Hand-over after visiting a web shop that sells science kits to families and school clubs.

They want a wooden hydraulic robotic arm kit that a child of about ten builds and then works by hand with water, without electricity. It has three motions: swivel, lift and grip. They expect to sell 20,000 a year.

What it must do:
- Pick a 50 g block, about 25 mm wide, off the table and raise it at least 220 mm.
- Reach at least 340 mm from the turning axis to the fingertips, and swing at least 80°.
- Open the grip to at least 100 mm, because children aim badly.
- Stay up, loaded, when the child lets go of the lift control.
- Stand on a desk without clamps, with the block anywhere in its sweep.
- Cross the full range of any motion in about two seconds.

A child's thumb gives 15 N in comfort and 20 N when pressing hard. Sooner or later a parent will put 50 N on a blocked arm, and nothing may break.

The built set, dry and with its controls, should weigh about 350 g. The unbuilt kit travels by parcel in a carton of 300 x 220 x 70 mm inside. Their last wooden kit came back for snapped parts, for sooty edges that marked hands and carpets, and for joints that children had glued solid. Edges must be pale and clean. Building should need only wood glue and what a kitchen drawer holds. It is used indoors, and some water will be spilt.

Our shop cuts, routes, lasers, turns, prints and presses wood, board, plastics, foam and sheet metal. Our regular suppliers cover moulded plastics, rubber, wire goods, fasteners, tubing, laboratory ware, springs and packaging.

# The design

## What a thumb can do through water

The thumb is the only power source, so I start there. Each motion gets two equal syringes joined by a tube, and travel passes one to one. I allow 2 N of drag per piston, so a 15 N push leaves 11 N at the arm and a 20 N push leaves 16 N.

Pulling works by suction. A 6 mL syringe of 12.6 mm bore has 125 mm² of piston, so one atmosphere gives about 12 N. A 3 mL syringe, at about 8.7 mm bore, would give only 6 N, and the swivel below needs 8.5 N. The 6 mL size holds 48 mm of stroke, and every motion keeps within that. The two syringes of a circuit share no more than 6 mL, so a master comes home before its slave can be pushed out.

## A boom that keeps the hand level

A single rigid boom would tip the block by the whole lift angle of 68°. I use two pairs of equal links, 227 mm between shafts, on shafts 27 mm above each other at tower and wrist. This parallelogram keeps the hand at one slope, 11° nose down. It also makes the load easy to reckon: wherever the block sits in the hand, it loads the lift as 0.49 N x 227 mm = 111 N mm.

The links are arched 3 mm plywood. Both pairs run in the same planes, so they arch alike and nest. With the boom up, the shaft lines close to 27 x cos 42° = 20 mm, where a straight upper link would cut into the lower one's 52 mm crest.

## Lifting, and staying up

The lift syringe stands on a rocking shelf between the uprights and pushes the lower links 36 mm from their shaft. Its stroke is 37 mm, and its lever runs from 36 mm low down to 21 mm at the top. With about 43 g of hand, 3.5 g of water in the gripper's syringe and 41 g of links, the loaded boom weighs on its shaft with some 260 N mm when level.

Piston drag alone holds 4 N x 32 mm = 128 N mm with the boom 10° above level, which is half of what is needed. A clamp on the tube would hold, but a child must remember it. Instead, the rubber rings that keep the links on their dowels act as friction washers. Eight of them pressing with 3.5 N each would add 125 N mm, and 253 is short of the 257 or so that the boom asks there. So each is slid up to press with about 4 N, which should add 143 N mm and make 271. If the loaded boom still sinks, the builder can slide the rings only a little tighter.

The price is thumb force. At the top, gravity and rings ask (192 + 143) / 21.5 + 4 = 19.6 N, and rings set much above 4.2 N would ask more than 20 N. A 30 mm lever would ask over 22 N.

## Turning on a post

Two 90 mm discs carry the tower. If they rubbed on the board at their rims, friction would act at nine times the radius of a 10 mm post. So a beech bush, glued in both discs, turns on a headed post glued in the board. The reaching arm loads each end of the 25 mm bush with about (0.49 x 368 + 0.42 x 260) / 25 = 12 N. I allow 100 N mm of drag in all.

A rack and pinion would give a steady lever, but needs fine teeth in plywood. A crank pin at 34 mm radius turns 90° for 47 mm of stroke, which just fits the syringe. The lever falls to 15 mm at one end, where the water must supply 100 / 15.3 + 2 = 8.5 N, within the suction limit. The pin's foot runs in an arc groove in the board, whose ends stop it 18° or more before dead centre.

## A grip that takes up its own slack

The third syringe lies on the deck and pushes a slider, which shuts two jaws through two links. From 11 N at the slider, each link carries 5.5 x 42.8 / 34 = 6.9 N on a 12 mm lever, so each pad presses with 6.9 x 12.15 / 91 = 0.9 N. Soft EVA at a friction of 0.8 then holds 1.5 N against the block's 0.49 N. The pads stand parallel at a 23 mm gap, close to the block's width. The slider's slots run 1.5 mm past the shut position, so play in the pins doesn't use up the squeeze.

## Plywood edges, beech pins

Forty-four pieces are 3 mm plywood. A laser is quick but leaves the soot that came back last time, so they are routed, nested in the sheet. A round cutter can't make a square inside corner, so each glued slot has small reliefs of 0.8 mm radius. A slot for one sheet is 3.1 mm wide.

Pins are beech rod, sawn and tumbled. Holes for the 4 mm pins are 4.1 mm where a pin is glued and 4.3 mm where it turns. The post and bush are turned from beech. The board is sawn MDF, then drilled, grooved and sealed all over with clear varnish, with its two glued holes plugged. Rings are sliced from EPDM tube, the lift barrel's sleeve from silicone hose, and the pads are die-cut from self-adhesive foam.

Syringes, twist ties, tube and the slip of sandpaper are bought. Flanges, thumb discs and barrel ends sit in plywood slots and seats, so no syringe needs glue or drilling.

## Tubes and controls

The three masters sit in a loose rack that can be held in the hand. The PVC tubes are 4 x 2.5 mm: 260 mm long to the swivel, 480 mm over the tower to the grip and 300 mm to the lift. At two seconds a stroke, the swivel moves 2.9 mL/s and loses about 0.01 bar in its tube.

## Building order

The anchor pin goes into the board first. The turntable is glued up, waxed and caught by the post. The three slaves are filled and built in at their drawn length: the lift between the uprights, the swivel in its cradle. The hand is built from the bottom layer up, with the slider and jaw links pinned aside and wiped dry, so less glue reaches the running holes. The far links, the hand and the near links go onto their dowels in that order, followed by the braces, the rings and the rack. Last, each master is bled and its tube pushed on.

Tubes and rings pull off again for refilling, and one spare ring rides on a tube. Glued joints don't come apart, so a broken link means cutting its braces free, and the barrels in the rack and in the swivel's cradle can't be changed.

## Check against the brief

- **Lift height:** met. The pads come down to the table and rise 250 mm.
- **Reach:** met, 385 mm to the pad tips with the boom level and about 355 mm on the table; it falls to about 325 mm with the boom fully up.
- **Swing:** met, 90°.
- **Grip opening:** met, 114 mm at the narrow rear end of the pads.
- **50 g block:** gripped by calculation. Raising it takes about 19.6 N at the top, a hard push and not a comfortable one. That is 2% under the 20 N of a hard push, on guessed drags, so it isn't shown. The lift leaves 11 mm of its syringe's stroke unused, and a longer lever has to be worked out before release.
- **Staying up:** to be tested. With the rings at 4 N the drag is about 5% more than the loaded boom asks, which is a thin margin. It needs the rings between about 3.6 and 4.2 N, though they are set by feel and rubber relaxes. The longer lever must widen that band. The jaws squeeze only while a thumb stays on their control.
- **Standing unclamped:** met by estimate. About the long edge, the board gives 257 g x 87 mm = 22,400 g mm; the block takes 50 x 216 = 10,800 and the hand about 5,200.
- **Two seconds:** to be tested; the tubes allow it.
- **50 N on a blocked arm:** to be tested. The crank pin sees 46 N x 6.9 mm / 6.3 mm³ = 50 MPa, about half of beech's strength. The swivel's plunger, loaded 7 mm off its axis, has still to be worked out. At 4 bar the water pushes a tube off its nozzle with 6 N.
- **Mass:** missed, at about 490 g. The board alone is 257 g. A 6 mm board would save 86 g and still miss, and would leave 1 mm under the stop groove. At 350 g the board could weigh only 117 g, which is 9 x 117 / 257 = 4 mm of MDF and less than the groove's depth of 5 mm, so I ask the shop: may the set weigh 490 g?
- **Carton:** met. The longest piece is 246 mm and the board 219 x 175 mm; board and syringes stack 9 + 27 = 36 mm high, which leaves 34 mm of the 70 for the plywood.
- **Clean edges, kitchen tools:** met, with routed edges, glue and candle wax. A kitchen drawer may hold no sandpaper, so a slip of it is packed with the kit.
- **Joints glued solid:** to be tested. The jaws are already in place when the caps over them are glued. If they stick, the caps must be held without glue.
- **Spilt water:** missed. Bare MDF and plywood swell where water stands on them. The board is varnished, but the plywood is still bare in the model. It must be sealed before release, except where wood glue has to soak in, and how to keep those places bare on 44 pieces has to be worked out. Then spills, glued joints, running fits and the rings' hold on the boom must be tested on the sealed wood.
- **20,000 a year:** not shown. Router time for 44 x 20,000 = 880,000 plywood pieces has to be worked out.
- **Built by a child of ten:** to be tested with children, from gluing to bleeding.

Two more weaknesses: 0.3 mm of play over the 25 mm bush lets the pads sag nearly 5 mm, and a tube of 2.5 mm bore must stretch over a 4 mm nozzle, which a child may find hard. The bush needs a closer bore, and the tube a wider one that still holds against the 6 N.

design.py (build123d, millimetres) builds the pieces and their assembly, and ends with product, the parts list, where each made piece names the folder of its shop programs. Its other words: bodies: what moves as one, the first standing still; joins: how the copies of a body hold; joints: a tree, each at 0 in the pose drawn; stops: copies that meet at the end of a range; loops: pins that close a linkage; couples: gears, screws, belts and cables; cables: drawn only; order: each copy with the way it comes from, and how far; show: about six seconds of the product at work; carries: the load of its use; yearly: how many are made in a year; spec: the ratings, loads, sizes and flows of such a product; drives: what moves each axis; tools: tool points with their payload. Part 1 of 2:

FILE: design.py
"""Wooden hydraulic robot arm: a plywood kit with swivel, lift and grip, each worked by a pair of water-filled syringes."""
import cmath
import math

from build123d import *


# Stock and fits
PLY = 3
SLOT = 3.1  # glued slot for one ply; the cutter's offset is set to each batch of sheet
PLAY = 0.2  # between faces that move on each other
SHORT = 0.3  # tabs end this far inside a sliding face
RELIEF = 0.8
LEAD = 0.3  # lead-in on dowels and at the mouths of their holes
TAB_R = 0.6  # lead-in on the corners of tabs
HALVING = 3  # depth of the notches where a brace crosses a plate
DOWEL = 4
GLUED, RUNNING = 0.1, 0.3  # a hole over its pin
RING_WALL, RING_GRIP, RING_L = 2, 0.8, 3  # EPDM of 50 Shore; a ring is stretched on, and set by sliding it
RING_SQUEEZE = 0.115  # the boom's rings are friction washers: each is slid up until it presses its link on the plate behind with about 4 N
TRUNNION_W, TRUNNION_HOLE = 5.4, 6.5  # a flat tab that turns in a round hole
TIE_W, TIE_T, TWIST_D, TWIST_L = 4, 0.5, 2, 4
EYE = "eye"  # marks a row of an outline that runs round a pin

# Syringe, 6 mL
BARREL_D, BORE, BARREL_L, BARREL_FLOOR = 14.6, 12.6, 64, 1
FLANGE_L, FLANGE_W, FLANGE_T = 27, 16.5, 1.5
BEAD_D, BEAD_L, PISTON_SEAT_D = 12, 1, 12.4  # the bead in the barrel's mouth guides the ribs and stops the plunger coming out
HUB_D, HUB_L = 5, 3
LUER_D, LUER_L, LUER_TAPER, LUER_BORE = 4, 7.5, 0.06, 2  # Luer slip cone, ISO 80369-7
THUMB_D, THUMB_T, THUMB_DISH_D, THUMB_DISH = 15.5, 1.5, 11, 0.3
PLUNGER_L, RIB_W, RIB_T = 80, 11.6, 1.2
WAIST_W, WAIST_L, TAPER_END = 8.5, 15, 32  # the ribs narrow toward the thumb disc
PISTON_L, PISTON_LIP, PISTON_WAIST, STUD_D, STUD_L = 7, 2, 11.4, 6, 4
HOME = PLUNGER_L - BARREL_L + BARREL_FLOOR  # thumb disc behind the flange, with the piston home
NOZZLE_TIP = BARREL_L + HUB_L + LUER_L
T_SLOT_L, T_SLOT_W = 16.4, 1.7  # takes a thumb disc; its stem takes the plunger's rib
FLANGE_SLOT_L = 17.2  # takes the ear of an upright flange, and keeps the barrel from rolling
NECK_W, NECK_END, TIE_AT = 14, 14.5, 11.5  # a plate on a plunger, from the thumb disc's outer face
FLANGE_ROLL = 30  # the lift barrel's flange stands this far askew
TUBE_D, WATER_D = 4, 1.8

# Base and turntable
BASE_L, BASE_W, BASE_T = 219, 175, 9
AXIS_X, AXIS_Y, SWIVEL_POSE = 4, -14, -7.5
DISC_D, DISC_LIFT, DISC_GAP = 90, 3, 10  # the lower disc runs clear of the board
DISC_Z = (BASE_T + DISC_LIFT, BASE_T + DISC_LIFT + PLY + DISC_GAP)
DISC_TOP = DISC_Z[1] + PLY
BUSH_D, BUSH_L, POST_HEAD_T = 16, 25, 3  # the turntable's bush, under a post's head of the same width
BUSH_FLANGE_D, POST_D, POST_TENON_D = 20, 10, 8
CLIP_L, CLIP_NOTCH, CLIP_TOP = 26, 10, 37
CRANK_AT, CRANK_PIN_L = (-18.5, 29), 36
GROOVE_W, GROOVE_DEPTH, CRANK_PIN_DIP = 5, 5, 4  # the crank pin's foot runs in this arc in the board, and stops at its ends

# Tower, in the turntable's frame: x back, z from the table
TOWER_GAP, FOOT_TAB = 42, 54
PIVOT_X, PIVOT_Z, PIVOT_RISE, PIVOT_DOWEL_L = 28, 151, 27, 66
ROCKER_X, ROCKER_Z, ROCKER_W = 12, 58.5, 28
SLEEVE_BORE, SLEEVE_D, ROCKER_HOLE, SEAT_D = 14, 18, 17.8, 26  # the sleeve is squeezed by a fifth, and holds twice the strongest pull
TOWER_BRACE_X, TOWER_BRACE_Z = 37, PIVOT_Z + PIVOT_RISE / 2
UPRIGHT_EDGE = [(38, DISC_TOP), (40.5, 39, 9), (26.5, 51, 6), (PIVOT_X, PIVOT_Z + PIVOT_RISE, 10.5, EYE), (-9, 56, 10), (-30, 36, 9), (-30, DISC_TOP)]

# Links, each from its tower shaft along -x
LINK_L, LINK_POSE = 227, 9.6
LINK_GAP = TOWER_GAP + 2 * PLY
UPPER_EDGE = [(0, 0, 9, EYE), (-59, 68, 120), (-161, 46, 290), (-213, 19, 40), (-LINK_L, 0, 9, EYE), (-187, 17, 75), (-135, 37, 150), (-50, 43, 110)]
LOWER_EDGE = [(0, 0, 9.5, EYE), (-27, 5, 12), (-74, 54, 105), (-162, 51, 110), (-217, 7, 11), (-LINK_L, 0, 9.5, EYE), (-215, -5, 6), (-205, -8, 6),
              (-182, 18, 80), (-126, 39, 90), (-68, 27, 85), (-39, -8, 10), (-14, -7, 30)]
UPPER_BRACES = [(-23, 33, 65), (-212, 19, 125)]  # place on the link's edge, and the way the brace points
LOWER_BRACE = (-204.5, -6.5, -55)
BRACE_L, BRACE_TOP, BRACE_ARCH = 72, 15, 4
HOLDER_AT, HOLDER_BAR, THUMB_OVER = (-36, 5), (-5, 9), 5
HOLDER_CROWN = -10  # the bar arches over the thumb disc, where it bends most

# Hand, from the lower wrist shaft: x back along the deck, z square to it
HAND_POSE = 11
DECK_Z = 6.8
DECK_TOP = DECK_Z + PLY
DECK_TAB_X, DECK_TAB_L = -24, 16
DECK_TAIL_W = 20
DECK_EDGE = [(48, DECK_TAIL_W / 2, 4), (9, DECK_TAIL_W / 2, 4), (9, TOWER_GAP / 2, 4), (-36, TOWER_GAP / 2, 2), (-41, 17.5, 8), (-87, 15, 7)]
WRIST_R, WRIST_NOSE_X, WRIST_NOSE_R = 8, -33, 7.3
FLANGE_X, BARREL_TIE_X = -4, 19
JAW_X, SLIDER_X, PIN_Y = -78.5, -58.5, 9.5
OVAL_W = 13.5
SLIDER_THUMB, SLIDER_LOBE, SLIDER_W, SLIDER_CLEFT = 9.5, 8.5, 27, -4
THUMB_WAY = 6  # slot in the deck under the thumb disc
GRIP_SPARE = 1.5  # the slider's slots run on past the shut jaws, so that it takes up the pins' play and still squeezes
JAW_PIN_L, SLIDER_PIN_L = 16, 26
JAW_Z = DECK_TOP + PLY + PLAY
JAW_LINK_Z = JAW_Z + PLY + PLAY
SLIDER_TOP_Z = JAW_LINK_Z + PLY + PLAY
GRIP_AXIS_Z = DECK_TOP + BARREL_D / 2

# Jaw, from its pivot
JAW_PIN_AT, JAW_EYE = (-14, 26), 7
JAW_LINK_W, JAW_LINK_BOW = 13, 4.5  # the bow takes the link round the jaw pins' cap when the jaws squeeze
JAW_BACK = [(-52, 38, 62), (-79, 21, 40), (-106, 13, 1.5)]
THROAT_R = 56
JAW_THROAT = [(-73, 13, 5), (-47, 30, THROAT_R), (-14, 17, 12)]
TEETH, TOOTH_PITCH, TOOTH_R = 4, 14, 2
PAD_X, PAD_Y = -91, 7  # middle of the pad plate's back; the pads have no toe-in at this opening, so that they lie flat on a load
PAD_W, PAD_H, PAD_ABOVE, PAD_TAB, FOAM_T = 30, 47, 13, 11, 2  # soft EVA foam, friction about 0.8
PAD_R, PAD_HOLE, PAD_HOLE_BELOW = 0.5, 3.5, 12

# Swivel cylinder
SWIVEL_AXIS_Z, SWIVEL_HEADING, SWIVEL_OUT = 37, 23, 26
EYE_THUMB, EYE_R, EYE_W, EYE_HEAD = 6.5, 4.5, 22, (-3, 3.5, 7)
EYE_OFFSET = 7  # the pin stands inside the thumb disc's rim, on the tower's side, so that the disc and the eye's web beside it clear the upright
ANCHOR_D, ANCHOR_X, ANCHOR_L = 8, 57, 29.5  # pin of the cradle, under the barrel's axis, from its flange
COLLAR_AT, COLLAR_W, COLLAR_TONGUE, COLLAR_TOE = 47, 21, 14, 8
CHEEK_W, CHEEK_RIM = 26, 4.5
CHEEK_Z = SWIVEL_AXIS_Z - BARREL_D / 2 - PLY

# Control rack: x along its plates, y from the face plate toward the nozzles
RACK_X, RACK_Y, RACK_POSE = 81, -180, -33
RACK_L, RACK_H, RACK_AXIS_Z, RACK_PITCH = 134, 42, 24.5, 44.5
RACK_PLATE_Y = (0, PLY + FLANGE_T, PLY + BARREL_L)
RACK_RIB_X, RACK_RIB_H, RACK_RIB_ENDS, RACK_HALVING = 23.5, 18.5, (-14, 83), 7.5
MASTER_OUT = {"swivel": 22, "grip": 6, "lift": 28.5}  # left to right; each is drawn out far enough for its whole range, the play and the tube's swell

# Travel from the pose as drawn
SWIVEL_RANGE, LIFT_RANGE, GRIP_RANGE = [-52, 38], [-16, 52], [-16, 1.5]


def turned(point, degrees, shift=(0, 0)):
    z = complex(*point) * cmath.rect(1, math.radians(degrees)) + complex(*shift)
    return z.real, z.imag


def heading(a, b):
    return math.degrees(math.atan2(b[1] - a[1], b[0] - a[0]))


# Places that follow from the sizes
CRANK = turned(CRANK_AT, SWIVEL_POSE, (AXIS_X, AXIS_Y))
CRANK_R = math.hypot(*CRANK_AT)
GROOVE_INSET = math.degrees((GROOVE_W - DOWEL - GLUED) / 2 / CRANK_R)
GROOVE_ENDS = [heading((AXIS_X, AXIS_Y), CRANK) + angle + side * GROOVE_INSET for angle, side in zip(SWIVEL_RANGE, (1, -1))]
POST_L = BUSH_L + RUNNING
SWIVEL_FLANGE = EYE_THUMB + HOME + SWIVEL_OUT
ANCHOR = turned((SWIVEL_FLANGE + ANCHOR_X, EYE_OFFSET), SWIVEL_HEADING, CRANK)
WRIST = turned((-LINK_L, 0), LINK_POSE, (PIVOT_X, PIVOT_Z))
WRIST_UPPER = turned((0, PIVOT_RISE), -HAND_POSE)
HOLDER = turned(HOLDER_AT, LINK_POSE, (PIVOT_X, PIVOT_Z))
HOLDER_OFFSET = (RIB_T + PLY) / 2
JAW_PIN = (JAW_X + JAW_PIN_AT[0], PIN_Y + JAW_PIN_AT[1])
JAW_LINK_L = math.dist((SLIDER_X, PIN_Y), JAW_PIN)


def lift_reach(angle):
    """Along the lift cylinder from the rocker's pivot to the holder's, with the boom raised by this angle."""
    holder = turned(HOLDER_AT, LINK_POSE - angle, (PIVOT_X, PIVOT_Z))
    return math.sqrt(math.dist(holder, (ROCKER_X, ROCKER_Z)) ** 2 - HOLDER_OFFSET ** 2)


def swivel_reach(angle):
    """Along the swivel cylinder from the anchor to the crank pin, with the turntable turned by this angle."""
    return math.sqrt(math.dist(turned(CRANK_AT, SWIVEL_POSE + angle, (AXIS_X, AXIS_Y)), ANCHOR) ** 2 - EYE_OFFSET ** 2)


def outline(rows):
    """A face from rows taken anticlockwise: (x, y) a corner, (x, y, r) a rounded corner, (x, y, r, EYE) a round end about that point."""
    spots = [complex(*row[:2]) for row in rows]
    eyes = [row[2] if EYE in row else 0 for row in rows]
    sides = []
    for a, ra, b, rb in zip(spots, eyes, spots[1:] + spots[:1], eyes[1:] + eyes[:1]):
        way = cmath.rect(1, cmath.phase(b - a) - math.asin((rb - ra) / abs(b - a)))
        sides.append((a - 1j * way * ra, b - 1j * way * rb, way))
    bends = []
    for row, spot, eye, (_, come, way_in), (go, _, way_out) in zip(rows, spots, eyes, sides[-1:] + sides[:-1], sides):
        turn = cmath.phase(way_out / way_in)
        if eye:
            bend = [come, spot + (come - spot) * cmath.rect(1, turn % math.tau / 2), go]
        elif len(row) == 3:
            run = row[2] * math.tan(abs(turn) / 2)
            centre = spot - way_in * run + 1j * way_in * math.copysign(row[2], turn)
            bend = [spot - way_in * run, centre + cmath.rect(row[2], cmath.phase(spot - centre)), spot + way_out * run]
        else:
            bend = [spot]
        bends.append([(p.real, p.imag) for p in bend])
    with BuildSketch() as sketch:
        with BuildLine():
            for bend, after in zip(bends, bends[1:] + bends[:1]):
                if len(bend) == 3:
                    ThreePointArc(*bend)
                Line(bend[-1], after[0])
        make_face()
    return sketch.sketch


def both_sides(rows):
    """The rows of an outline's upper half, followed by their mirror image below the x axis."""
    return rows + [(x, -y, *rest) for x, y, *rest in reversed(rows) if y]


def inside_corners(sketch):
    """The centre of a relief for each square inside corner of a sketch."""
    face, centres = sketch.face(), []
    edges = [edge for edge in face.edges() if not edge.is_closed]
    for corner in map(Vector, face.vertices()):
        ways = [(edge % end) * (1 - 2 * end) for edge in edges for end in (0, 1) if (edge @ end - corner).length < 1e-4]
        if len(ways) == 2 and abs(ways[0].dot(ways[1])) < 0.3:
            between = (ways[0] + ways[1]).normalized()
            if not face.is_inside(corner + between * 0.1):
                centres.append(corner + between * 0.95 * RELIEF)
    return centres


def panel(sketch, holes=(), thickness=PLY):
    """A routed piece: its sketch with the inside corners relieved, extruded; then its holes, as (diameter, places), with their lead-in."""
    reliefs = inside_corners(sketch)
    with BuildPart() as piece:
        with BuildSketch():
            add(sketch)
            if reliefs:
                with Locations(*reliefs):
                    Circle(RELIEF, mode=Mode.SUBTRACT)
        extrude(amount=thickness)
        for d, places in holes:
            with Locations(*[(x, y, thickness) for x, y in places]):
                CounterSinkHole(d / 2, d / 2 + LEAD, counter_sink_angle=90)
    return piece.part


def t_slot():
    """The slot for a thumb disc whose outer face is at x = 0, and for the plunger's rib along +x."""
    with BuildSketch() as sketch:
        with Locations((THUMB_T / 2, 0)):
            SlotOverall(T_SLOT_L, T_SLOT_W, rotation=90)
        Rectangle(NECK_END + 1, T_SLOT_W, align=(Align.MIN, Align.CENTER))
    return sketch.sketch


def notches(places):
    """Halving notches, each (x, y, angle): at that place on an edge, for a brace that points that way."""
    with BuildSketch() as sketch:
        with Locations(*[Location((x, y), angle) for x, y, angle in places]):
            Rectangle(2 * HALVING, SLOT)
    return sketch.sketch


def crescent(gap):
    """A cross brace, halved onto two plates with this gap between them whose edges lie at y = 0."""
    foot, horn, low = gap / 2 - 3, BRACE_L / 2, -2 * HALVING
    with BuildSketch() as sketch:
        add(outline([(-foot, low, 4), (0, BRACE_ARCH, 35), (foot, low, 4), (horn, low, 2), (horn - 7, 7, 15), (0, BRACE_TOP, 60), (7 - horn, 7, 15), (-horn, low, 2)]))
        with Locations((0, low)), GridLocations(gap + PLY, 0, 2, 1):
            Rectangle(SLOT, 2 * HALVING, mode=Mode.SUBTRACT)
    return panel(sketch.sketch)


def dowel(d, length):
    with BuildPart() as piece:
        Cylinder(d / 2, length, align=(Align.CENTER, Align.CENTER, Align.MIN))
        chamfer(piece.edges().filter_by(GeomType.CIRCLE), LEAD)
    return piece.part


def hose(bore, d, length):
    with BuildPart() as piece:
        with BuildSketch():
            Circle(d / 2)
            Circle(bore / 2, mode=Mode.SUBTRACT)
        extrude(amount=length)
    return piece.part


def ring(d):
    """A slice of rubber tube that grips a dowel."""
    return hose(d - RING_GRIP, d + 2 * RING_WALL, RING_L)


# ---- Base and turntable
def make_base():
    with BuildPart() as piece:
        Box(BASE_L, BASE_W, BASE_T, align=(Align.CENTER, Align.CENTER, Align.MIN))
        for d, place in ((POST_TENON_D + GLUED, (AXIS_X, AXIS_Y)), (ANCHOR_D + GLUED, ANCHOR)):
            with Locations((*place, BASE_T)):
                CounterSinkHole(d / 2, d / 2 + LEAD, counter_sink_angle=90)
        with BuildSketch(Plane.XY.offset(BASE_T)):
            with BuildLine(mode=Mode.PRIVATE) as path:
                CenterArc((AXIS_X, AXIS_Y), CRANK_R, GROOVE_ENDS[0], GROOVE_ENDS[1] - GROOVE_ENDS[0])
            SlotArc(path.edge(), GROOVE_W)
        extrude(amount=-GROOVE_DEPTH, mode=Mode.SUBTRACT)
    return piece.part


def make_centre_post():
    """A headed axle peg. Its shoulder, at z = 0, stops on the board and sets the play under the head, which holds the turntable down."""
    with BuildPart() as piece:
        for d, low, high in ((POST_TENON_D, SHORT - BASE_T, 0), (POST_D, 0, POST_L), (BUSH_D, POST_L, POST_L + POST_HEAD_T)):
            with BuildSketch(Plane.XY.offset(low)):
                Circle(d / 2)
            extrude(amount=high - low)
        rims = piece.edges().filter_by(GeomType.CIRCLE).group_by(Axis.Z)
        chamfer([*rims[0], *rims[-1], rims[1].sort_by(SortBy.RADIUS)[-1]], LEAD)
    return piece.part


def make_turntable_bush():
    """Glued in both discs. Its bore takes the arm's tilting moment on the post, and its flange takes the weight on the board."""
    with BuildPart() as piece:
        for d, length in ((BUSH_FLANGE_D, DISC_LIFT), (BUSH_D, BUSH_L)):
            Cylinder(d / 2, length, align=(Align.CENTER, Align.CENTER, Align.MIN))
        chamfer(piece.edges().sort_by(Axis.Z)[-1], LEAD)
        with Locations((0, 0, BUSH_L)):
            CounterSinkHole((POST_D + RUNNING) / 2, (POST_D + RUNNING) / 2 + LEAD, counter_sink_angle=90)
    return piece.part


def make_turntable_disc():
    with BuildSketch() as sketch:
        Circle(DISC_D / 2)
        with GridLocations(0, TOWER_GAP + PLY, 1, 2):
            Rectangle(FOOT_TAB + GLUED, SLOT, mode=Mode.SUBTRACT)
        with PolarLocations(DISC_D / 2, 2):
            Rectangle(2 * CLIP_NOTCH, SLOT, mode=Mode.SUBTRACT)
    return panel(sketch.sketch, [(BUSH_D + GLUED, [(0, 0)]), (DOWEL + GLUED, [CRANK_AT])])


def make_disc_clip():
    """Stands in the notches of both discs and holds them apart."""
    low, seat = DISC_Z[0], DISC_Z[0] + PLY
    with BuildSketch() as sketch:
        add(outline([(0, low, 1), (CLIP_NOTCH, low, TAB_R), (CLIP_NOTCH, seat), (CLIP_L, seat, 2), (CLIP_L, CLIP_TOP, 6), (0, CLIP_TOP, 5)]))
        with Locations((CLIP_NOTCH, DISC_Z[1])):
            Rectangle(CLIP_L, SLOT, align=(Align.MIN, Align.MIN), mode=Mode.SUBTRACT)
    return panel(sketch.sketch)


def make_crank_pin():
    return dowel(DOWEL, CRANK_PIN_L)


# ---- Tower
def make_upright():
    half, low = FOOT_TAB / 2, DISC_Z[0]
    with BuildSketch() as sketch:
        add(outline([*UPRIGHT_EDGE, (-half, DISC_TOP), (-half, low, TAB_R), (half, low, TAB_R), (half, DISC_TOP)]))
        add(notches([(TOWER_BRACE_X, TOWER_BRACE_Z, 0)]), mode=Mode.SUBTRACT)
    return panel(sketch.sketch, [(DOWEL + GLUED, [(PIVOT_X, PIVOT_Z), (PIVOT_X, PIVOT_Z + PIVOT_RISE)]), (TRUNNION_HOLE, [(ROCKER_X, ROCKER_Z)])])


def make_tower_brace():
    return crescent(TOWER_GAP)


def make_lift_rocker():
    """The shelf that grips the lift barrel by its stiff closed end, below the piston's travel, and takes the pull."""
    with BuildSketch() as sketch:
        RectangleRounded(ROCKER_W, TOWER_GAP - 2 * PLAY, 1)
        RectangleRounded(TRUNNION_W, TOWER_GAP + 2 * PLY + 2, TAB_R)
    return panel(sketch.sketch, [(ROCKER_HOLE, [(0, 0)])])


def make_barrel_sleeve():
    """A slice of clear hose between the lift barrel and the rocker's hole"""
    return hose(SLEEVE_BORE, SLEEVE_D, PLY)


def make_barrel_seat():
    """Glued under the rocker, it takes the lift barrel's thrust and leaves the whole cone to the tube"""
    with BuildSketch() as sketch:
        Circle(SEAT_D / 2)
    return panel(sketch.sketch, [(HUB_D + GLUED, [(0, 0)])])


def make_plunger_holder():
    """Takes the lift plunger's thumb disc, and turns on its tabs in the lower links."""
    side = LINK_GAP / 2 - PLAY
    with BuildSketch() as sketch:
        add(outline(both_sides([(HOLDER_BAR[1], side, 1), (HOLDER_BAR[0], side, 1), (HOLDER_CROWN, 0, 60)])))
        with Locations((THUMB_OVER, 0)):
            RectangleRounded(TRUNNION_W, LINK_GAP + 2 * PLY, TAB_R)
        RectangleRounded(NECK_END, NECK_W, 1, align=(Align.MIN, Align.CENTER))
        add(t_slot(), mode=Mode.SUBTRACT)
    return panel(sketch.sketch)


# ---- Boom
def make_upper_link():
    with BuildSketch() as sketch:
        add(outline(UPPER_EDGE))
        add(notches(UPPER_BRACES), mode=Mode.SUBTRACT)
    return panel(sketch.sketch, [(DOWEL + RUNNING, [(0, 0), (-LINK_L, 0)])])


def make_lower_link():
    with BuildSketch() as sketch:
        add(outline(LOWER_EDGE))
        add(notches([LOWER_BRACE]), mode=Mode.SUBTRACT)
    return panel(sketch.sketch, [(DOWEL + RUNNING, [(0, 0), (-LINK_L, 0)]), (TRUNNION_HOLE, [HOLDER_AT])])


def make_link_brace():
    return crescent(LINK_GAP)


def make_pivot_dowel():
    return dowel(DOWEL, PIVOT_DOWEL_L)


def make_retaining_ring():
    return ring(DOWEL)


# ---- Hand
def make_wrist_plate():
    deck = DECK_Z + PLY / 2
    with BuildSketch() as sketch:
        add(outline([(0, 0, WRIST_R, EYE), (*WRIST_UPPER, WRIST_R, EYE), (-12, deck + WRIST_NOSE_R, 5), (WRIST_NOSE_X, deck, WRIST_NOSE_R, EYE), (-9, deck - WRIST_NOSE_R, 4)]))
        with Locations((DECK_TAB_X, deck)):
            Rectangle(DECK_TAB_L + GLUED, SLOT, mode=Mode.SUBTRACT)
    return panel(sketch.sketch, [(DOWEL + GLUED, [(0, 0), WRIST_UPPER])])


def make_deck():
    travel, middle = GRIP_RANGE[1] + GRIP_SPARE - GRIP_RANGE[0], SLIDER_X - (sum(GRIP_RANGE) + GRIP_SPARE) / 2
    guide = DOWEL + RUNNING
    with BuildSketch() as sketch:
        add(outline(both_sides(DECK_EDGE)))
        with Locations((DECK_TAB_X, 0)):
            RectangleRounded(DECK_TAB_L, TOWER_GAP + 2 * (PLY - SHORT), TAB_R)
        with Locations((middle, 0)), GridLocations(0, 2 * PIN_Y, 1, 2):  # the slider's pins run here, and stop at the rear ends
            SlotOverall(travel + DOWEL + GLUED, guide, mode=Mode.SUBTRACT)
        with Locations((middle + SLIDER_THUMB + THUMB_T / 2, 0)):
            SlotCenterToCenter(travel + THUMB_T, THUMB_WAY, mode=Mode.SUBTRACT)
        with Locations((FLANGE_X + FLANGE_T / 2, 0)):  # the barrel's flange stands here and takes the thrust
            SlotOverall(FLANGE_SLOT_L, T_SLOT_W, rotation=90, mode=Mode.SUBTRACT)
    return panel(sketch.sketch, [(DOWEL + GLUED, [(JAW_X, PIN_Y), (JAW_X, -PIN_Y)])])


def make_pin_holder():
    """Caps a pair of pins."""
    with BuildSketch() as sketch:
        SlotCenterToCenter(2 * PIN_Y, OVAL_W, rotation=90)
    return panel(sketch.sketch, [(DOWEL + GLUED, [(0, PIN_Y), (0, -PIN_Y)])])


def make_slider_plate():
    with BuildSketch() as sketch:
        add(outline(both_sides([(SLIDER_THUMB + NECK_END, SLIDER_W / 2, 1), (SLIDER_THUMB, SLIDER_W / 2, 3), (0, PIN_Y, SLIDER_LOBE, EYE), (SLIDER_CLEFT, 0, 2)])))
        with Locations((SLIDER_THUMB, 0)):
            add(t_slot(), mode=Mode.SUBTRACT)
    return panel(sketch.sketch, [(DOWEL + GLUED, [(0, PIN_Y), (0, -PIN_Y)])])


def make_jaw():
    half = PAD_TAB / 2
    seat = [(-PAD_W / 2, 0), (-half, 0), (-half, -PLY + GLUED, TAB_R), (half, -PLY + GLUED, TAB_R), (half, 0), (PAD_W / 2, 0)]
    seat = [(PAD_X + x, PAD_Y + y, *radius) for x, y, *radius in seat]
    with BuildSketch() as sketch:
        add(outline([(0, 0, JAW_EYE, EYE), (*JAW_PIN_AT, JAW_EYE, EYE), *JAW_BACK, *seat, *JAW_THROAT]))
        throat = next(edge for edge in sketch.edges().filter_by(GeomType.CIRCLE) if math.isclose(edge.radius, THROAT_R))
        with Locations(*[Location(throat @ (0.5 + (k - (TEETH - 1) / 2) * TOOTH_PITCH / throat.length), 90) for k in range(TEETH)]):
            Circle(TOOTH_R)
        fillet(sketch.vertices(Select.LAST), 1.5)
    return panel(sketch.sketch, [(DOWEL + RUNNING, [(0, 0), JAW_PIN_AT])])


def make_jaw_link():
    """Turns on the slider's pin at the origin; its own pin is glued in the far end."""
    with BuildSketch() as sketch:
        with BuildLine(mode=Mode.PRIVATE) as spine:
            ThreePointArc((0, 0), (JAW_LINK_L / 2, -JAW_LINK_BOW), (JAW_LINK_L, 0))
        SlotArc(spine.edge(), JAW_LINK_W)
    return panel(sketch.sketch, [(DOWEL + RUNNING, [(0, 0)]), (DOWEL + GLUED, [(JAW_LINK_L, 0)])])


def make_jaw_pin():
    return dowel(DOWEL, JAW_PIN_L)


def make_slider_pin():
    return dowel(DOWEL, SLIDER_PIN_L)


def make_pad_plate():
    with BuildSketch() as sketch:
        with Locations((0, PAD_ABOVE - PAD_H / 2)):
            Rectangle(PAD_W, PAD_H)
        Rectangle(PAD_TAB + GLUED, SLOT, mode=Mode.SUBTRACT)
        with Locations((0, -PAD_HOLE_BELOW)):
            RectangleRounded(PAD_HOLE, PAD_HOLE, RELIEF, mode=Mode.SUBTRACT)
    return panel(sketch.sketch)


def make_pad():
    with BuildPart() as piece:
        with BuildSketch():
            RectangleRounded(PAD_W, PAD_H, PAD_R)
        extrude(amount=FOAM_T)
    return piece.part


# ---- Swivel cylinder's mounts
def make_swivel_eye():
    """Takes the swivel plunger's thumb disc at the origin and turns on the crank pin. Its neck is slim, to swing past the upright."""
    brow, shoulder, neck = EYE_HEAD
    side, pin = [(NECK_END, NECK_W / 2, 1), (neck, NECK_W / 2, 3), (shoulder, EYE_W / 2, 3)], (-EYE_THUMB, -EYE_OFFSET)
    with BuildSketch() as sketch:
        add(outline([*side, (brow, EYE_W / 2, 4), (*pin, EYE_R, EYE), *both_sides(side)[len(side):]]))
        add(t_slot(), mode=Mode.SUBTRACT)
    return panel(sketch.sketch, [(DOWEL + RUNNING, [pin])])


def cradle_plate(hole):
    """Stands across the barrel with its tongue through the cheek and its toe in the foot, on a shoulder at each; the origin is on the barrel's axis."""
    shoulder, step, low = -BARREL_D / 2, BASE_T + PLY - SWIVEL_AXIS_Z, BASE_T + SHORT - SWIVEL_AXIS_Z
    side = [(COLLAR_TOE / 2, low, TAB_R), (COLLAR_TOE / 2, step), (COLLAR_TONGUE / 2, step, TAB_R), (COLLAR_TONGUE / 2, shoulder), (COLLAR_W / 2, shoulder)]
    with BuildSketch() as sketch:
        add(outline([*side, (0, 0, COLLAR_W / 2, EYE), *[(-x, *rest) for x, *rest in reversed(side)]]))
    return panel(sketch.sketch, [(hole, [(0, 0)])])


def make_barrel_collar():
    return cradle_plate(BARREL_D + RUNNING)  # free, so that it doesn't pinch the piston


def make_nozzle_plate():
    return cradle_plate(HUB_D + GLUED)


def cradle_floor(front, tenon):
    """A level plate of the cradle, with the mortises for collar and nozzle plate; x runs from the barrel's flange."""
    back = BARREL_L + PLY + CHEEK_RIM
    with BuildSketch() as sketch:
        with Locations(((front + back) / 2, 0)):
            RectangleRounded(back - front, CHEEK_W, CHEEK_RIM)
        with Locations((COLLAR_AT + PLY / 2, 0), (BARREL_L + PLY / 2, 0)):
            Rectangle(SLOT, tenon + GLUED, mode=Mode.SUBTRACT)
    return sketch.sketch


def make_cradle_cheek():
    """The barrel lies on it, held down by the collar; the flange's ear stands in the cross slot and takes the pull"""
    with BuildSketch() as sketch:
        add(cradle_floor(-CHEEK_RIM, COLLAR_TONGUE))
        with Locations((FLANGE_T / 2, 0)):
            SlotOverall(FLANGE_SLOT_L, T_SLOT_W, rotation=90, mode=Mode.SUBTRACT)
    return panel(sketch.sketch, [(ANCHOR_D + RUNNING, [(ANCHOR_X, 0)])])


def make_cradle_foot():
    """Turns on the board, under the anchor's ring"""
    return panel(cradle_floor(COLLAR_AT - CHEEK_RIM, COLLAR_TOE), [(ANCHOR_D + RUNNING, [(ANCHOR_X, 0)])])


def make_anchor_pin():
    return dowel(ANCHOR_D, ANCHOR_L)  # pushed through the board down to the table


def make_anchor_ring():
    return ring(ANCHOR_D)


# ---- Control rack
def rack_plate(hole):
    with BuildSketch() as sketch:
        SlotOverall(RACK_L, RACK_H)
        with GridLocations(2 * RACK_RIB_X, RACK_H, 2, 2):
            Rectangle(SLOT, 2 * RACK_HALVING, mode=Mode.SUBTRACT)
    return panel(sketch.sketch, [(hole, [(k * RACK_PITCH, 0) for k in (-1, 0, 1)])])


def make_rack_face_plate():
    return rack_plate(THUMB_D + RUNNING)


def make_rack_barrel_plate():
    return rack_plate(BARREL_D + RUNNING)


def make_rack_back_plate():
    return rack_plate(HUB_D + GLUED)


def make_rack_rib():
    """Its wide notch holds the two front plates together on the barrels' flanges, which take push and pull; y runs inward from its outer edge."""
    pair = RACK_PLATE_Y[1] + PLY
    with BuildSketch() as sketch:
        with Locations((sum(RACK_RIB_ENDS) / 2, RACK_RIB_H / 2)):
            SlotOverall(RACK_RIB_ENDS[1] - RACK_RIB_ENDS[0], RACK_RIB_H)
        for start, width in ((0, pair), (RACK_PLATE_Y[2], PLY)):
            with Locations((start + width / 2, RACK_RIB_H)):
                Rectangle(width + GLUED, 2 * RACK_HALVING, mode=Mode.SUBTRACT)
    return panel(sketch.sketch)


# ---- Bought parts; a syringe lies along x, nozzle toward +x
def make_syringe_barrel():
    floor, hub_end = BARREL_L - BARREL_FLOOR, BARREL_L + HUB_L
    with BuildPart() as piece:
        with BuildSketch():
            Polygon((0, BEAD_D / 2), (BEAD_L, BEAD_D / 2), (FLANGE_T, BORE / 2), (floor, BORE / 2), (floor, LUER_BORE / 2), (NOZZLE_TIP, LUER_BORE / 2), (NOZZLE_TIP, LUER_D / 2),
                    (hub_end, (LUER_D + LUER_TAPER * LUER_L) / 2), (hub_end, HUB_D / 2), (BARREL_L, HUB_D / 2), (BARREL_L, BARREL_D / 2), (0, BARREL_D / 2), align=None)
        revolve(axis=Axis.X)
        with BuildSketch(Plane.YZ):
            SlotOverall(FLANGE_L, FLANGE_W, rotation=90)
            Circle(BORE / 2, mode=Mode.SUBTRACT)
        extrude(amount=FLANGE_T)
    return piece.part


def make_syringe_plunger():
    head = PLUNGER_L - PISTON_L
    with BuildPart() as piece:
        for plane in (Plane.XY, Plane.XZ):
            with BuildSketch(plane):
                add(outline(both_sides([(head, RIB_W / 2), (TAPER_END, RIB_W / 2), (WAIST_L, WAIST_W / 2), (0, WAIST_W / 2)])))
            extrude(amount=RIB_T / 2, both=True)
        for at, d, length in ((0, THUMB_D, THUMB_T), (head - RIB_T, PISTON_SEAT_D, RIB_T), (head, STUD_D, STUD_L)):
            with BuildSketch(Plane.YZ.offset(at)):
                Circle(d / 2)
            extrude(amount=length)
        fillet(piece.edges().filter_by(GeomType.CIRCLE).sort_by(Axis.X)[0], 0.5)
        with BuildSketch(Plane.YZ):
            Circle(THUMB_DISH_D / 2)
        extrude(amount=THUMB_DISH, mode=Mode.SUBTRACT)
    return piece.part


def make_syringe_piston():
    head, lip, waist = PLUNGER_L - PISTON_L, BORE / 2, PISTON_WAIST / 2
    with BuildPart() as piece:
        with BuildSketch():
            Polygon((head, STUD_D / 2), (head + STUD_L, STUD_D / 2), (head + STUD_L, 0), (PLUNGER_L, 0), (PLUNGER_L, lip), (PLUNGER_L - PISTON_LIP, lip),
                    (PLUNGER_L - PISTON_LIP - 0.5, waist), (head + PISTON_LIP + 0.5, waist), (head + PISTON_LIP, lip), (head, lip), align=None)
        revolve(axis=Axis.X)
    return piece.part


def twist_tie(rows, twist):
    """A tie drawn tight round this section across x, its ends twisted together at that place on the far side."""
    bundle = outline(rows)
    with BuildPart() as piece:
        with BuildSketch(Plane.YZ):
            add(bundle)
            offset(amount=TIE_T)
            add(bundle, mode=Mode.SUBTRACT)
        extrude(amount=TIE_W / 2, both=True)
        with BuildSketch(Plane((0, twist[0] + TIE_T / 2, twist[1]), z_dir=(0, 1, 0))):
            Circle(TWIST_D / 2)
        extrude(amount=TWIST_L)
    return piece.part


def make_plunger_tie():
    """Binds a plate to the cross rib of a plunger."""
    tip, rib, side = WAIST_W / 2, RIB_T / 2, NECK_W / 2
    rows = [(rib, -tip), (side, -rib - PLY), (side, -rib), (rib, tip), (-rib, tip), (-side, -rib), (-side, -rib - PLY), (-rib, -tip)]
    return twist_tie(rows, (side, -HOLDER_OFFSET))


def make_slider_tie():
    side, low, high = SLIDER_W / 2, JAW_Z - GRIP_AXIS_Z, SLIDER_TOP_Z + PLY - GRIP_AXIS_Z
    tip, rib = WAIST_W / 2, RIB_T / 2
    return twist_tie([(rib, -tip), (side, low), (side, high), (-side, high), (-side, low), (-rib, -tip)], (side, 0))


def make_barrel_tie():
    r, side = BARREL_D / 2, DECK_TAIL_W / 2
    return twist_tie([(0, 0, r, EYE), (-side, -r), (-side, -r - PLY), (side, -r - PLY), (side, -r)], (side, -r - PLY / 2))


# ---- Frames
TURRET = Pos(AXIS_X, AXIS_Y) * Rot(0, 0, SWIVEL_POSE)
LOWER = TURRET * Pos(PIVOT_X, 0, PIVOT_Z) * Rot(0, -LINK_POSE, 0)
UPPER = TURRET * Pos(PIVOT_X, 0, PIVOT_Z + PIVOT_RISE) * Rot(0, -LINK_POSE, 0)
HAND = TURRET * Pos(WRIST[0], 0, WRIST[1]) * Rot(0, -HAND_POSE, 0)
RACK = Pos(RACK_X, RACK_Y) * Rot(0, 0, RACK_POSE)
STANDING = Rot(90, 0, 0)  # a flat piece stood up, its thickness toward -y
FLIPPED = Pos(0, 0, PLY) * Rot(180, 0, 0)
ON_RIB = Pos(0, 0, -RIB_T / 2 - PLY)
SIDES = (1, -1)  # far, near

LIFT_TILT = -heading(HOLDER, (ROCKER_X, ROCKER_Z)) + math.degrees(math.atan(HOLDER_OFFSET / lift_reach(0)))
ROCKER = TURRET * Pos(ROCKER_X, 0, ROCKER_Z) * Rot(0, LIFT_TILT, 0)
SWIVEL = Pos(*CRANK, SWIVEL_AXIS_Z) * Rot(0, 0, SWIVEL_HEADING) * Pos(0, EYE_OFFSET, 0)
CRADLE = SWIVEL * Pos(SWIVEL_FLANGE, 0, 0)
MASTERS = {name: RACK * Pos(k * RACK_PITCH, PLY, RACK_AXIS_Z) * Rot(0, 0, 90) for k, name in zip((-1, 0, 1), MASTER_OUT)}

# Syringes 1 to 3 move the swivel, the gripper and the lift; 4 to 6 are their masters in the rack.
BARRELS = [CRADLE, HAND * Pos(FLANGE_X, 0, GRIP_AXIS_Z), ROCKER * Pos(PLY / 2 - BARREL_L, 0, 0) * Rot(FLANGE_ROLL, 0, 0), *MASTERS.values()]
PLUNGERS = [SWIVEL * Pos(EYE_THUMB, 0, 0), HAND * Pos(SLIDER_X + SLIDER_THUMB, 0, GRIP_AXIS_Z), ROCKER * Pos(-lift_reach(0) - THUMB_OVER, 0, 0),
            *[place * Pos(-HOME - MASTER_OUT[name], 0, 0) for name, place in MASTERS.items()]]
SHAFTS = [LOWER, UPPER, LOWER * Pos(-LINK_L, 0, 0), UPPER * Pos(-LINK_L, 0, 0)]
SPARE_RING_AT, SPARE_RING_WAY = (119, -16.5, 34), (0.2, 1, 0.1)


def side_plate(side, gap):
    return Pos(0, side * (gap + PLY) / 2 + PLY / 2, 0) * STANDING


def brace(x, y, angle):
    """A brace on a pair of plates, at that place on their edge."""
    return Pos(x, 0, y) * Rot(0, -angle, 0) * Rot(0, 0, -90) * Pos(0, 0, -PLY / 2)


def handed(side):
    return Pos() if side > 0 else FLIPPED


def pad_seat(side):
    return HAND * Pos(JAW_X + PAD_X, side * (PIN_Y + PAD_Y), JAW_Z + PLY / 2) * Rot(0, 0, 90 * (1 - side)) * STANDING


def across_barrel(x):
    return CRADLE * Pos(x + PLY, 0, 0) * Rot(0, 0, -90) * STANDING

if __name__ == "__main__":
    disc, clip, upright = make_turntable_disc(), make_disc_clip(), make_upright()
    upper_link, lower_link, link_brace = make_upper_link(), make_lower_link(), make_link_brace()
    pivot_dowel, retaining_ring, jaw_pin, slider_pin = make_pivot_dowel(), make_retaining_ring(), make_jaw_pin(), make_slider_pin()
    wrist_plate, pin_holder, slider_plate = make_wrist_plate(), make_pin_holder(), make_slider_plate()
    jaw, jaw_link, pad_plate, pad = make_jaw(), make_jaw_link(), make_pad_plate(), make_pad()
    rack_rib, tie = make_rack_rib(), make_plunger_tie()
    barrel, plunger, piston = make_syringe_barrel(), make_syringe_plunger(), make_syringe_piston()
    eye_z = SWIVEL_AXIS_Z - RIB_T / 2
    link_angle = heading((SLIDER_X, PIN_Y), JAW_PIN)
    assembly = Compound(children=[
        Pos(0, 0, 0) * make_base(),  # Base-1
        Pos(AXIS_X, AXIS_Y, BASE_T) * make_centre_post(),  # Centre post-1
        TURRET * Pos(0, 0, BASE_T) * make_turntable_bush(),  # Turntable bush-1
        *[TURRET * Pos(0, 0, z) * disc for z in DISC_Z],  # Turntable disc
        *[TURRET * Rot(0, 0, angle) * Pos(-DISC_D / 2, PLY / 2, 0) * STANDING * clip for angle in (0, 180)],  # Disc clip
        Pos(*CRANK, BASE_T - CRANK_PIN_DIP) * make_crank_pin(),  # Crank pin-1
        *[TURRET * side_plate(side, TOWER_GAP) * upright for side in SIDES],  # Upright
        TURRET * brace(TOWER_BRACE_X, TOWER_BRACE_Z, 0) * make_tower_brace(),  # Tower brace-1
        ROCKER * Pos(PLY / 2, 0, 0) * Rot(0, -90, 0) * make_lift_rocker(),  # Lift rocker-1
        ROCKER * Pos(PLY / 2, 0, 0) * Rot(0, -90, 0) * make_barrel_sleeve(),  # Barrel sleeve-1
        ROCKER * Pos(PLY / 2 + PLY, 0, 0) * Rot(0, -90, 0) * make_barrel_seat(),  # Barrel seat-1
        PLUNGERS[2] * ON_RIB * make_plunger_holder(),  # Plunger holder-1
        *[LOWER * side_plate(side, LINK_GAP) * lower_link for side in SIDES],  # Lower link
        *[UPPER * side_plate(side, LINK_GAP) * upper_link for side in SIDES],  # Upper link
        *[UPPER * brace(*place) * link_brace for place in UPPER_BRACES],  # Link brace
        LOWER * brace(*LOWER_BRACE) * link_brace,  # Link brace-3
        *[shaft * Pos(0, PIVOT_DOWEL_L / 2, 0) * STANDING * pivot_dowel for shaft in SHAFTS],  # Pivot dowel
        *[shaft * side_plate(side, LINK_GAP + 2 * (PLY - RING_SQUEEZE)) * retaining_ring for shaft in SHAFTS for side in SIDES],  # Retaining ring
        *[Pos(*CRANK, z) * retaining_ring for z in (eye_z - PLY - PLAY - RING_L, eye_z + PLAY)],  # Retaining ring
        Plane(SPARE_RING_AT, z_dir=SPARE_RING_WAY).location * Pos(0, 0, -RING_L / 2) * retaining_ring,  # Retaining ring-11
        *[HAND * side_plate(side, TOWER_GAP) * wrist_plate for side in SIDES],  # Wrist plate
        HAND * Pos(0, 0, DECK_Z) * make_deck(),  # Deck-1
        *[HAND * Pos(JAW_X, 0, z) * pin_holder for z in (DECK_TOP, JAW_LINK_Z)],  # Pin holder
        *[HAND * Pos(SLIDER_X, 0, z) * pin_holder for z in (JAW_Z - PLY, SLIDER_TOP_Z + PLY)],  # Pin holder
        *[HAND * Pos(SLIDER_X, 0, z) * slider_plate for z in (JAW_Z, SLIDER_TOP_Z)],  # Slider plate
        *[HAND * Pos(SLIDER_X, side * PIN_Y, SLIDER_TOP_Z + 2 * PLY - SLIDER_PIN_L) * slider_pin for side in SIDES],  # Slider pin
        *[HAND * Pos(x, side * y, JAW_LINK_Z + PLY - JAW_PIN_L) * jaw_pin for x, y in ((JAW_X, PIN_Y), JAW_PIN) for side in SIDES],  # Jaw pin
        *[HAND * Pos(JAW_X, side * PIN_Y, JAW_Z) * handed(side) * jaw for side in SIDES],  # Jaw
        *[HAND * Pos(SLIDER_X, side * PIN_Y, JAW_LINK_Z) * Rot(0, 0, side * link_angle) * handed(side) * jaw_link for side in SIDES],  # Jaw link
        *[pad_seat(side) * pad_plate for side in SIDES],  # Pad plate
        *[pad_seat(side) * Pos(0, PAD_ABOVE - PAD_H / 2, PLY) * pad for side in SIDES],  # Pad
        PLUNGERS[0] * ON_RIB * make_swivel_eye(),  # Swivel eye-1
        across_barrel(COLLAR_AT) * make_barrel_collar(),  # Barrel collar-1
        across_barrel(BARREL_L) * make_nozzle_plate(),  # Nozzle plate-1
        CRADLE * Pos(0, 0, CHEEK_Z - SWIVEL_AXIS_Z) * make_cradle_cheek(),  # Cradle cheek-1
        CRADLE * Pos(0, 0, BASE_T - SWIVEL_AXIS_Z) * make_cradle_foot(),  # Cradle foot-1
        Pos(*ANCHOR, 0) * make_anchor_pin(),  # Anchor pin-1
        Pos(*ANCHOR, BASE_T + PLY + PLAY) * make_anchor_ring(),  # Anchor ring-1
        RACK * Pos(0, RACK_PLATE_Y[0] + PLY, RACK_AXIS_Z) * STANDING * make_rack_face_plate(),  # Rack face plate-1
        RACK * Pos(0, RACK_PLATE_Y[1] + PLY, RACK_AXIS_Z) * STANDING * make_rack_barrel_plate(),  # Rack barrel plate-1
        RACK * Pos(0, RACK_PLATE_Y[2] + PLY, RACK_AXIS_Z) * STANDING * make_rack_back_plate(),  # Rack back plate-1
        *[RACK * Pos(0, 0, RACK_AXIS_Z) * Rot(0, roll, 0) * Pos(side * RACK_RIB_X - PLY / 2, 0, -RACK_AXIS_Z) * Rot(0, 0, 90) * STANDING * rack_rib for roll in (0, 180) for side in SIDES],  # Rack rib
        *[place * barrel for place in BARRELS],  # Syringe barrel
        *[place * plunger for place in PLUNGERS],  # Syringe plunger
        *[place * piston for place in PLUNGERS],  # Syringe piston
        *[PLUNGERS[k] * Pos(TIE_AT, 0, 0) * tie for k in (0, 2)],  # Plunger tie
        PLUNGERS[1] * Pos(TIE_AT, 0, 0) * make_slider_tie(),  # Slider tie-1
        HAND * Pos(BARREL_TIE_X, 0, GRIP_AXIS_Z) * make_barrel_tie(),  # Barrel tie-1
    ])


def at(frame, x=0, y=0, z=0):
    return list((frame * Pos(x, y, z)).position)


def way(frame, x=0, y=0, z=0):
    return list(((frame * Pos(x, y, z)).position - frame.position).normalized())


def copies(name, *numbers):
    return [f"{name}-{n}" for n in numbers]


def made(material, finish, *names):
    return {name: {"folder": name.lower().replace(" ", "_"), "material": material, "finish": finish} for name in names}


def ram(n):
    return [f"Syringe plunger-{n}", f"Syringe piston-{n}"]


def syringe(n):
    return [f"Syringe barrel-{n}", *ram(n)]


def glued(first, *others):
    return [[first, other, "glue"] for other in others]


def pushed(first, *others):
    return [[first, other, "press"] for other in others]


def hinge(name, on, moves, frame, place, axis, **more):
    return {"name": name, "type": "hinge", "on": on, "moves": moves, "at": at(frame, *place), "axis": way(frame, *axis), **more}


def stroke(name, on, moves, n, travel, **more):
    """Syringe n's plunger in its barrel: a slave counts outward, a master inward."""
    return {"name": name, "type": "slide", "on": on, "moves": moves, "at": at(BARRELS[n - 1]), "axis": way(BARRELS[n - 1], -1 if n <= 3 else 1), "range": travel, **more}


def put(names, frame, direction, travel):
    return {"put": [names] if isinstance(names, str) else names, "from": way(frame, *direction), "travel": travel}


def tied(name):
    return {"put": [name], "in_place": "tied"}


def nozzle(body, n, outward=1):
    return [body, at(BARRELS[n - 1], NOZZLE_TIP), way(BARRELS[n - 1], outward)]


def line(n, route, ring=False):
    """The tube from master n + 3 to slave n, listed up to and on from a ring that it carries, and the column of water in it, from piston to piston."""
    barrel, master, slave = CIRCUITS[n]
    points = [nozzle("base", n + 3), *route, nozzle(barrel, n, -1)]
    ends = [[body, at(PLUNGERS[k - 1], PLUNGER_L), way(BARRELS[k - 1], outward)] for body, k, outward in ((master, n + 3, 1), (slave, n, -1))]
    runs = [points[:2], points[1:]] if ring else [points]
    return [*[{"d": TUBE_D, "finish": "clear", "through": run} for run in runs], {"d": WATER_D, "finish": "clear", "through": [ends[0], *points, ends[1]]}]


WORLD = Pos()
UP, DOWN, FAR, NEAR, BACK, FRONT = (0, 0, 1), (0, 0, -1), (0, 1, 0), (0, -1, 0), (1, 0, 0), (-1, 0, 0)
CIRCUITS = {1: ("swivel barrel", "swivel control", "swivel plunger"), 2: ("hand", "grip control", "slider"), 3: ("lift barrel", "lift control", "lift plunger")}
SYRINGE = "syringe 6 mL, Luer slip, used as a water cylinder"
GOLD, WHITE = "#e0ac3a plastic", "#eceaf0 plastic"
TIE = {"material": "steel wire in foil", "grams": 0.2, "flexible": True}
SWIVEL_STROKE = [round(swivel_reach(angle) - swivel_reach(0), 2) for angle in SWIVEL_RANGE]
LIFT_STROKE = [round(lift_reach(angle) - lift_reach(0), 2) for angle in LIFT_RANGE]
PUSH, HARD_PUSH, FULL_PUSH = 15, 20, 50  # a thumb on a master, in newtons: usual, hard, and against a blocked arm
PISTON_DRAG = 2
PIVOT_DRAG = 143  # N mm, of the eight rings on the boom's dowels together
THRUST, HARD_THRUST = PUSH - 2 * PISTON_DRAG, HARD_PUSH - 2 * PISTON_DRAG  # at the slave, whose bore is the master's
WATER_BAR = round(10 * FULL_PUSH / (math.pi * BORE ** 2 / 4), 1)
SWIVEL_ANGLE, LIFT_ANGLE = SWIVEL_RANGE[1] - SWIVEL_RANGE[0], LIFT_RANGE[1] - LIFT_RANGE[0]
CRANK_LEVER = (SWIVEL_STROKE[1] - SWIVEL_STROKE[0]) / math.radians(SWIVEL_ANGLE) / 1000
LIFT_LEVER = (LIFT_STROKE[1] - LIFT_STROKE[0]) / math.radians(LIFT_ANGLE) / 1000

product = {
    "name": "Wooden",
    "yearly": 20000,
    "pieces": {
        **made("MDF", "MDF", "Base"),  # sealed with clear varnish, its two glued holes plugged
        **made("plywood", "plywood", "Turntable disc", "Disc clip", "Upright", "Tower brace", "Lift rocker", "Barrel seat", "Plunger holder", "Lower link", "Upper link", "Link brace",
               "Wrist plate", "Deck", "Pin holder", "Slider plate", "Jaw", "Jaw link", "Pad plate", "Swivel eye", "Barrel collar", "Nozzle plate", "Cradle cheek", "Cradle foot",
               "Rack face plate", "Rack barrel plate", "Rack back plate", "Rack rib"),
        **made("beech", "beech", "Centre post", "Turntable bush", "Crank pin", "Pivot dowel", "Slider pin", "Jaw pin", "Anchor pin"),
        **made("rubber EPDM", "black rubber", "Retaining ring", "Anchor ring"),
        **made("silicone", "clear", "Barrel sleeve"),
        **made("foam", "#e3c84e foam", "Pad"),
        "Syringe barrel": {"bought": SYRINGE, "finish": "clear", "material": "PP", "grams": 2.9},
        "Syringe plunger": {"bought": SYRINGE, "finish": "#e9e2ec plastic", "material": "PP", "grams": 2},
        "Syringe piston": {"bought": SYRINGE, "finish": "black rubber", "material": "rubber", "grams": 0.7},
        "Plunger tie": {"bought": "twist tie 4 x 80", "finish": WHITE, **TIE},
        "Slider tie": {"bought": "twist tie 4 x 100", "finish": GOLD, **TIE},
        "Barrel tie": {"bought": "twist tie 4 x 90", "finish": GOLD, **TIE},
    },
    "bodies": {
        "base": ["Base-1"],
        "turret": ["Turntable bush-1", *copies("Turntable disc", 1, 2), *copies("Disc clip", 1, 2), *copies("Upright", 1, 2), "Tower brace-1", "Crank pin-1",
                   *copies("Pivot dowel", 1, 2), *copies("Retaining ring", 1, 2, 3, 4, 9, 10)],
        "lower links": [*copies("Lower link", 1, 2), "Link brace-3"],
        "upper links": [*copies("Upper link", 1, 2), *copies("Link brace", 1, 2)],
        "hand": ["Deck-1", *copies("Wrist plate", 1, 2), *copies("Pivot dowel", 3, 4), *copies("Retaining ring", 5, 6, 7, 8), *copies("Pin holder", 1, 2),
                 *copies("Jaw pin", 1, 2), "Syringe barrel-2", "Barrel tie-1"],
        "slider": [*ram(2), *copies("Slider plate", 1, 2), *copies("Slider pin", 1, 2), *copies("Pin holder", 3, 4), "Slider tie-1"],
        "far jaw": ["Jaw-1", "Pad plate-1", "Pad-1"],
        "near jaw": ["Jaw-2", "Pad plate-2", "Pad-2"],
        "far jaw link": ["Jaw link-1", "Jaw pin-3"],
        "near jaw link": ["Jaw link-2", "Jaw pin-4"],
        "lift barrel": ["Lift rocker-1", "Barrel sleeve-1", "Barrel seat-1", "Syringe barrel-3"],
        "lift plunger": [*ram(3), "Plunger holder-1", "Plunger tie-2"],
        "swivel barrel": ["Syringe barrel-1", "Barrel collar-1", "Nozzle plate-1", "Cradle cheek-1", "Cradle foot-1"],
        "swivel plunger": [*ram(1), "Swivel eye-1", "Plunger tie-1"],
        "swivel control": ram(4),
        "grip control": ram(5),
        "lift control": ram(6),
    },
    "joins": [
        *glued("Base-1", "Centre post-1", "Anchor pin-1"),
        *[join for disc in copies("Turntable disc", 1, 2) for join in glued(disc, *copies("Disc clip", 1, 2), *copies("Upright", 1, 2), "Crank pin-1", "Turntable bush-1")],
        *[join for name in ("Tower brace-1", *copies("Pivot dowel", 1, 2)) for join in glued(name, *copies("Upright", 1, 2))],
        *[join for name in ("Deck-1", *copies("Pivot dowel", 3, 4)) for join in glued(name, *copies("Wrist plate", 1, 2))],
        *glued("Link brace-1", *copies("Upper link", 1, 2)), *glued("Link brace-2", *copies("Upper link", 1, 2)), *glued("Link brace-3", *copies("Lower link", 1, 2)),
        *[[f"Retaining ring-{n}", f"Pivot dowel-{(n + 1) // 2}", "press"] for n in range(1, 9)],
        *[[name, "Crank pin-1", "press"] for name in copies("Retaining ring", 9, 10)],
        ["Anchor ring-1", "Anchor pin-1", "press"],
        # The kit's wood glue goes into the holes, not on the gripper's pins; a slip of sandpaper on the jaws and on their links keeps the play while it sets.
        *[join for pin in copies("Jaw pin", 1, 2) for join in glued(pin, "Deck-1", *copies("Pin holder", 1, 2))],
        *[join for pin in copies("Slider pin", 1, 2) for join in glued(pin, *copies("Slider plate", 1, 2), *copies("Pin holder", 3, 4))],
        *glued("Jaw link-1", "Jaw pin-3"), *glued("Jaw link-2", "Jaw pin-4"),
        *glued("Pad plate-1", "Jaw-1", "Pad-1"), *glued("Pad plate-2", "Jaw-2", "Pad-2"),
        *[join for plate in ("Cradle cheek-1", "Cradle foot-1") for join in glued(plate, "Barrel collar-1", "Nozzle plate-1")],
        *[join for rib in copies("Rack rib", 1, 2, 3, 4) for join in glued(rib, "Rack face plate-1", "Rack barrel plate-1", "Rack back plate-1")],
        *pushed("Barrel sleeve-1", "Lift rocker-1", "Syringe barrel-3"), *glued("Lift rocker-1", "Barrel seat-1"),
        *[[band, held, "tie"] for band, bundle in {"Plunger tie-1": ["Syringe plunger-1", "Swivel eye-1"], "Plunger tie-2": ["Syringe plunger-3", "Plunger holder-1"],
                                                   "Slider tie-1": ["Syringe plunger-2", *copies("Slider plate", 1, 2)], "Barrel tie-1": ["Syringe barrel-2", "Deck-1"]}.items() for held in bundle],
    ],
    # The post's head holds the turntable on. No circuit holds more than one syringe's 6 mL, so a master comes home before its slave can be pushed out.
    # The swivel stops at the groove's ends, 18 degrees or more from dead centre; the lift comes down until the pads are on the table.
    "joints": [
        hinge("swivel", "base", "turret", TURRET, (0, 0, DISC_Z[1]), UP, range=SWIVEL_RANGE),
        hinge("lift", "turret", "lower links", LOWER, (0, 0, 0), FAR, range=LIFT_RANGE, holds_by=["Retaining ring-1", "Lower link-1"]),
        hinge("upper pivot", "turret", "upper links", UPPER, (0, 0, 0), FAR),
        hinge("wrist", "lower links", "hand", HAND, (0, 0, 0), FAR),
        stroke("grip", "hand", "slider", 2, GRIP_RANGE),
        *[hinge(f"{name} jaw pivot", "hand", f"{name} jaw", HAND, (JAW_X, side * PIN_Y, JAW_Z + PLY / 2), UP) for name, side in zip(("far", "near"), SIDES)],
        *[hinge(f"{name} link pivot", "slider", f"{name} jaw link", HAND, (SLIDER_X, side * PIN_Y, JAW_LINK_Z + PLY / 2), UP) for name, side in zip(("far", "near"), SIDES)],
        hinge("rocker", "turret", "lift barrel", ROCKER, (0, 0, 0), FAR),
        stroke("lift ram", "lift barrel", "lift plunger", 3, LIFT_STROKE),
        hinge("cradle", "base", "swivel barrel", WORLD, (*ANCHOR, CHEEK_Z), UP),
        stroke("swivel ram", "swivel barrel", "swivel plunger", 1, SWIVEL_STROKE),
        stroke("swivel master", "base", "swivel control", 4, SWIVEL_STROKE),
        stroke("grip master", "base", "grip control", 5, GRIP_RANGE),
        stroke("lift master", "base", "lift control", 6, LIFT_STROKE),
    ],
    "loops": [
        {"between": ["upper links", "hand"], "at": at(SHAFTS[3]), "axis": way(TURRET, *FAR)},
        {"between": ["lift plunger", "lower links"], "at": at(TURRET, HOLDER[0], 0, HOLDER[1]), "axis": way(TURRET, *FAR)},
        {"between": ["swivel plunger", "turret"], "at": [*CRANK, SWIVEL_AXIS_Z - HOLDER_OFFSET], "axis": UP},
        *[{"between": [f"{name} jaw link", f"{name} jaw"], "at": at(HAND, JAW_PIN[0], side * JAW_PIN[1], JAW_Z + PLY / 2), "axis": way(HAND, *UP)} for name, side in zip(("far", "near"), SIDES)],
    ],
    "couples": [{"follows": master, "drive": slave, "ratio": 1, "cable": True}
                for master, slave in (("swivel master", "swivel ram"), ("grip master", "grip"), ("lift master", "lift ram"))],
    "stops": [
        *[{"joint": "swivel", "at": angle, "between": ["Crank pin-1", "Base-1"]} for angle in SWIVEL_RANGE],
        {"joint": "grip", "at": GRIP_RANGE[0], "between": ["Slider pin-1", "Deck-1"]},
        {"joint": "grip", "at": GRIP_RANGE[1], "between": ["Pad-1", "Pad-2"]},
    ],
    # Torques are at the mean lever; it runs from 15 to 34 mm on the swivel and from 21 to 36 mm on the lift
    "drives": [
        {"joint": "swivel", "by": ["Syringe barrel-1", "Syringe plunger-1"], "rated": round(THRUST * CRANK_LEVER, 2), "peak": round(HARD_THRUST * CRANK_LEVER, 2), "speed": 45},
        {"joint": "lift", "by": ["Syringe barrel-3", "Syringe plunger-3"], "rated": round(THRUST * LIFT_LEVER, 2), "peak": round(HARD_THRUST * LIFT_LEVER, 2), "speed": 35},
        {"joint": "grip", "by": ["Syringe barrel-2", "Syringe plunger-2"], "rated": THRUST, "peak": HARD_THRUST, "speed": 20},
    ],
    "tools": [{"on": "Deck-1", "at": at(HAND, JAW_X + PAD_X, 0, JAW_Z), "payload_kg": 0.05}],
    # No electrics. The supply is a thumb on each master: 15 N gives about 1 bar of water, and a pull gives 12 N of suction at most.
    # Three PVC tubes, 4 x 2.5: left master to the swivel (260 long), middle to the gripper (480), right to the lift (300).
    "cables": [
        *line(1, [["base", SPARE_RING_AT, SPARE_RING_WAY], ["base", [127, 22, 36], [0.25, 1, 0]], ["base", [133, 52, 37], [0, 1, 0]],
                  ["swivel barrel", at(CRADLE, NOZZLE_TIP + 19, -10), way(CRADLE, -0.6, 0.9)]], ring=True),
        *line(2, [["base", [114, -83, 60], [-0.45, 0.35, 0.8]], ["base", [84, -45, 128], [-0.4, 0.35, 0.85]], ["turret", at(TURRET, 50, -7, 183), way(TURRET, -0.7, 0.25, 0.8)],
                  ["upper links", at(UPPER, -23, 0, 30), way(UPPER, -1, 0, 0.2)], ["lower links", at(LOWER, -75, 0, 32), way(LOWER, -1, 0, -0.4)]]),
        *line(3, [["base", [158, -72, 24], [-0.7, 0.7, 0]], ["base", [100, -43, 25], [-1, 0.2, 0.05]], ["turret", at(TURRET, 35, -12, 31), way(TURRET, -1, 0.45, 0.1)]]),
    ],
    "order": [
        {"put": ["Base-1"]},
        put("Anchor pin-1", WORLD, UP, 12),
        {"group": "turntable", "steps": [
            {"put": ["Turntable disc-2"]},
            put("Disc clip-1", TURRET, FRONT, 30),
            put("Disc clip-2", TURRET, BACK, 30),
            put("Turntable disc-1", TURRET, DOWN, 10),
            put("Turntable bush-1", TURRET, DOWN, 28),
            put("Crank pin-1", TURRET, UP, 28),
            put("Retaining ring-9", TURRET, UP, 15)]},
        put("@turntable", WORLD, UP, 35),
        put("Centre post-1", WORLD, UP, 40),  # the builder first rubs its journal and the bush's flange with candle wax
        # Syringes 1 to 3 are drawn full of water, nozzle up and free of air, to the length at which they are built in.
        {"group": "lift cylinder", "steps": [
            {"put": syringe(3)},
            put("Barrel sleeve-1", ROCKER, BACK, 18),
            put("Lift rocker-1", ROCKER, BACK, 18),
            put("Barrel seat-1", ROCKER, BACK, 15),
            put("Plunger holder-1", ROCKER, DOWN, 12),
            tied("Plunger tie-2")]},
        {"group": "tower", "steps": [
            {"put": ["Upright-1"]},
            put("@lift cylinder", TURRET, NEAR, 10),
            put("Upright-2", TURRET, NEAR, 10),
            put("Tower brace-1", TURRET, BACK, 15),
            put(copies("Pivot dowel", 1, 2), TURRET, NEAR, 70)]},
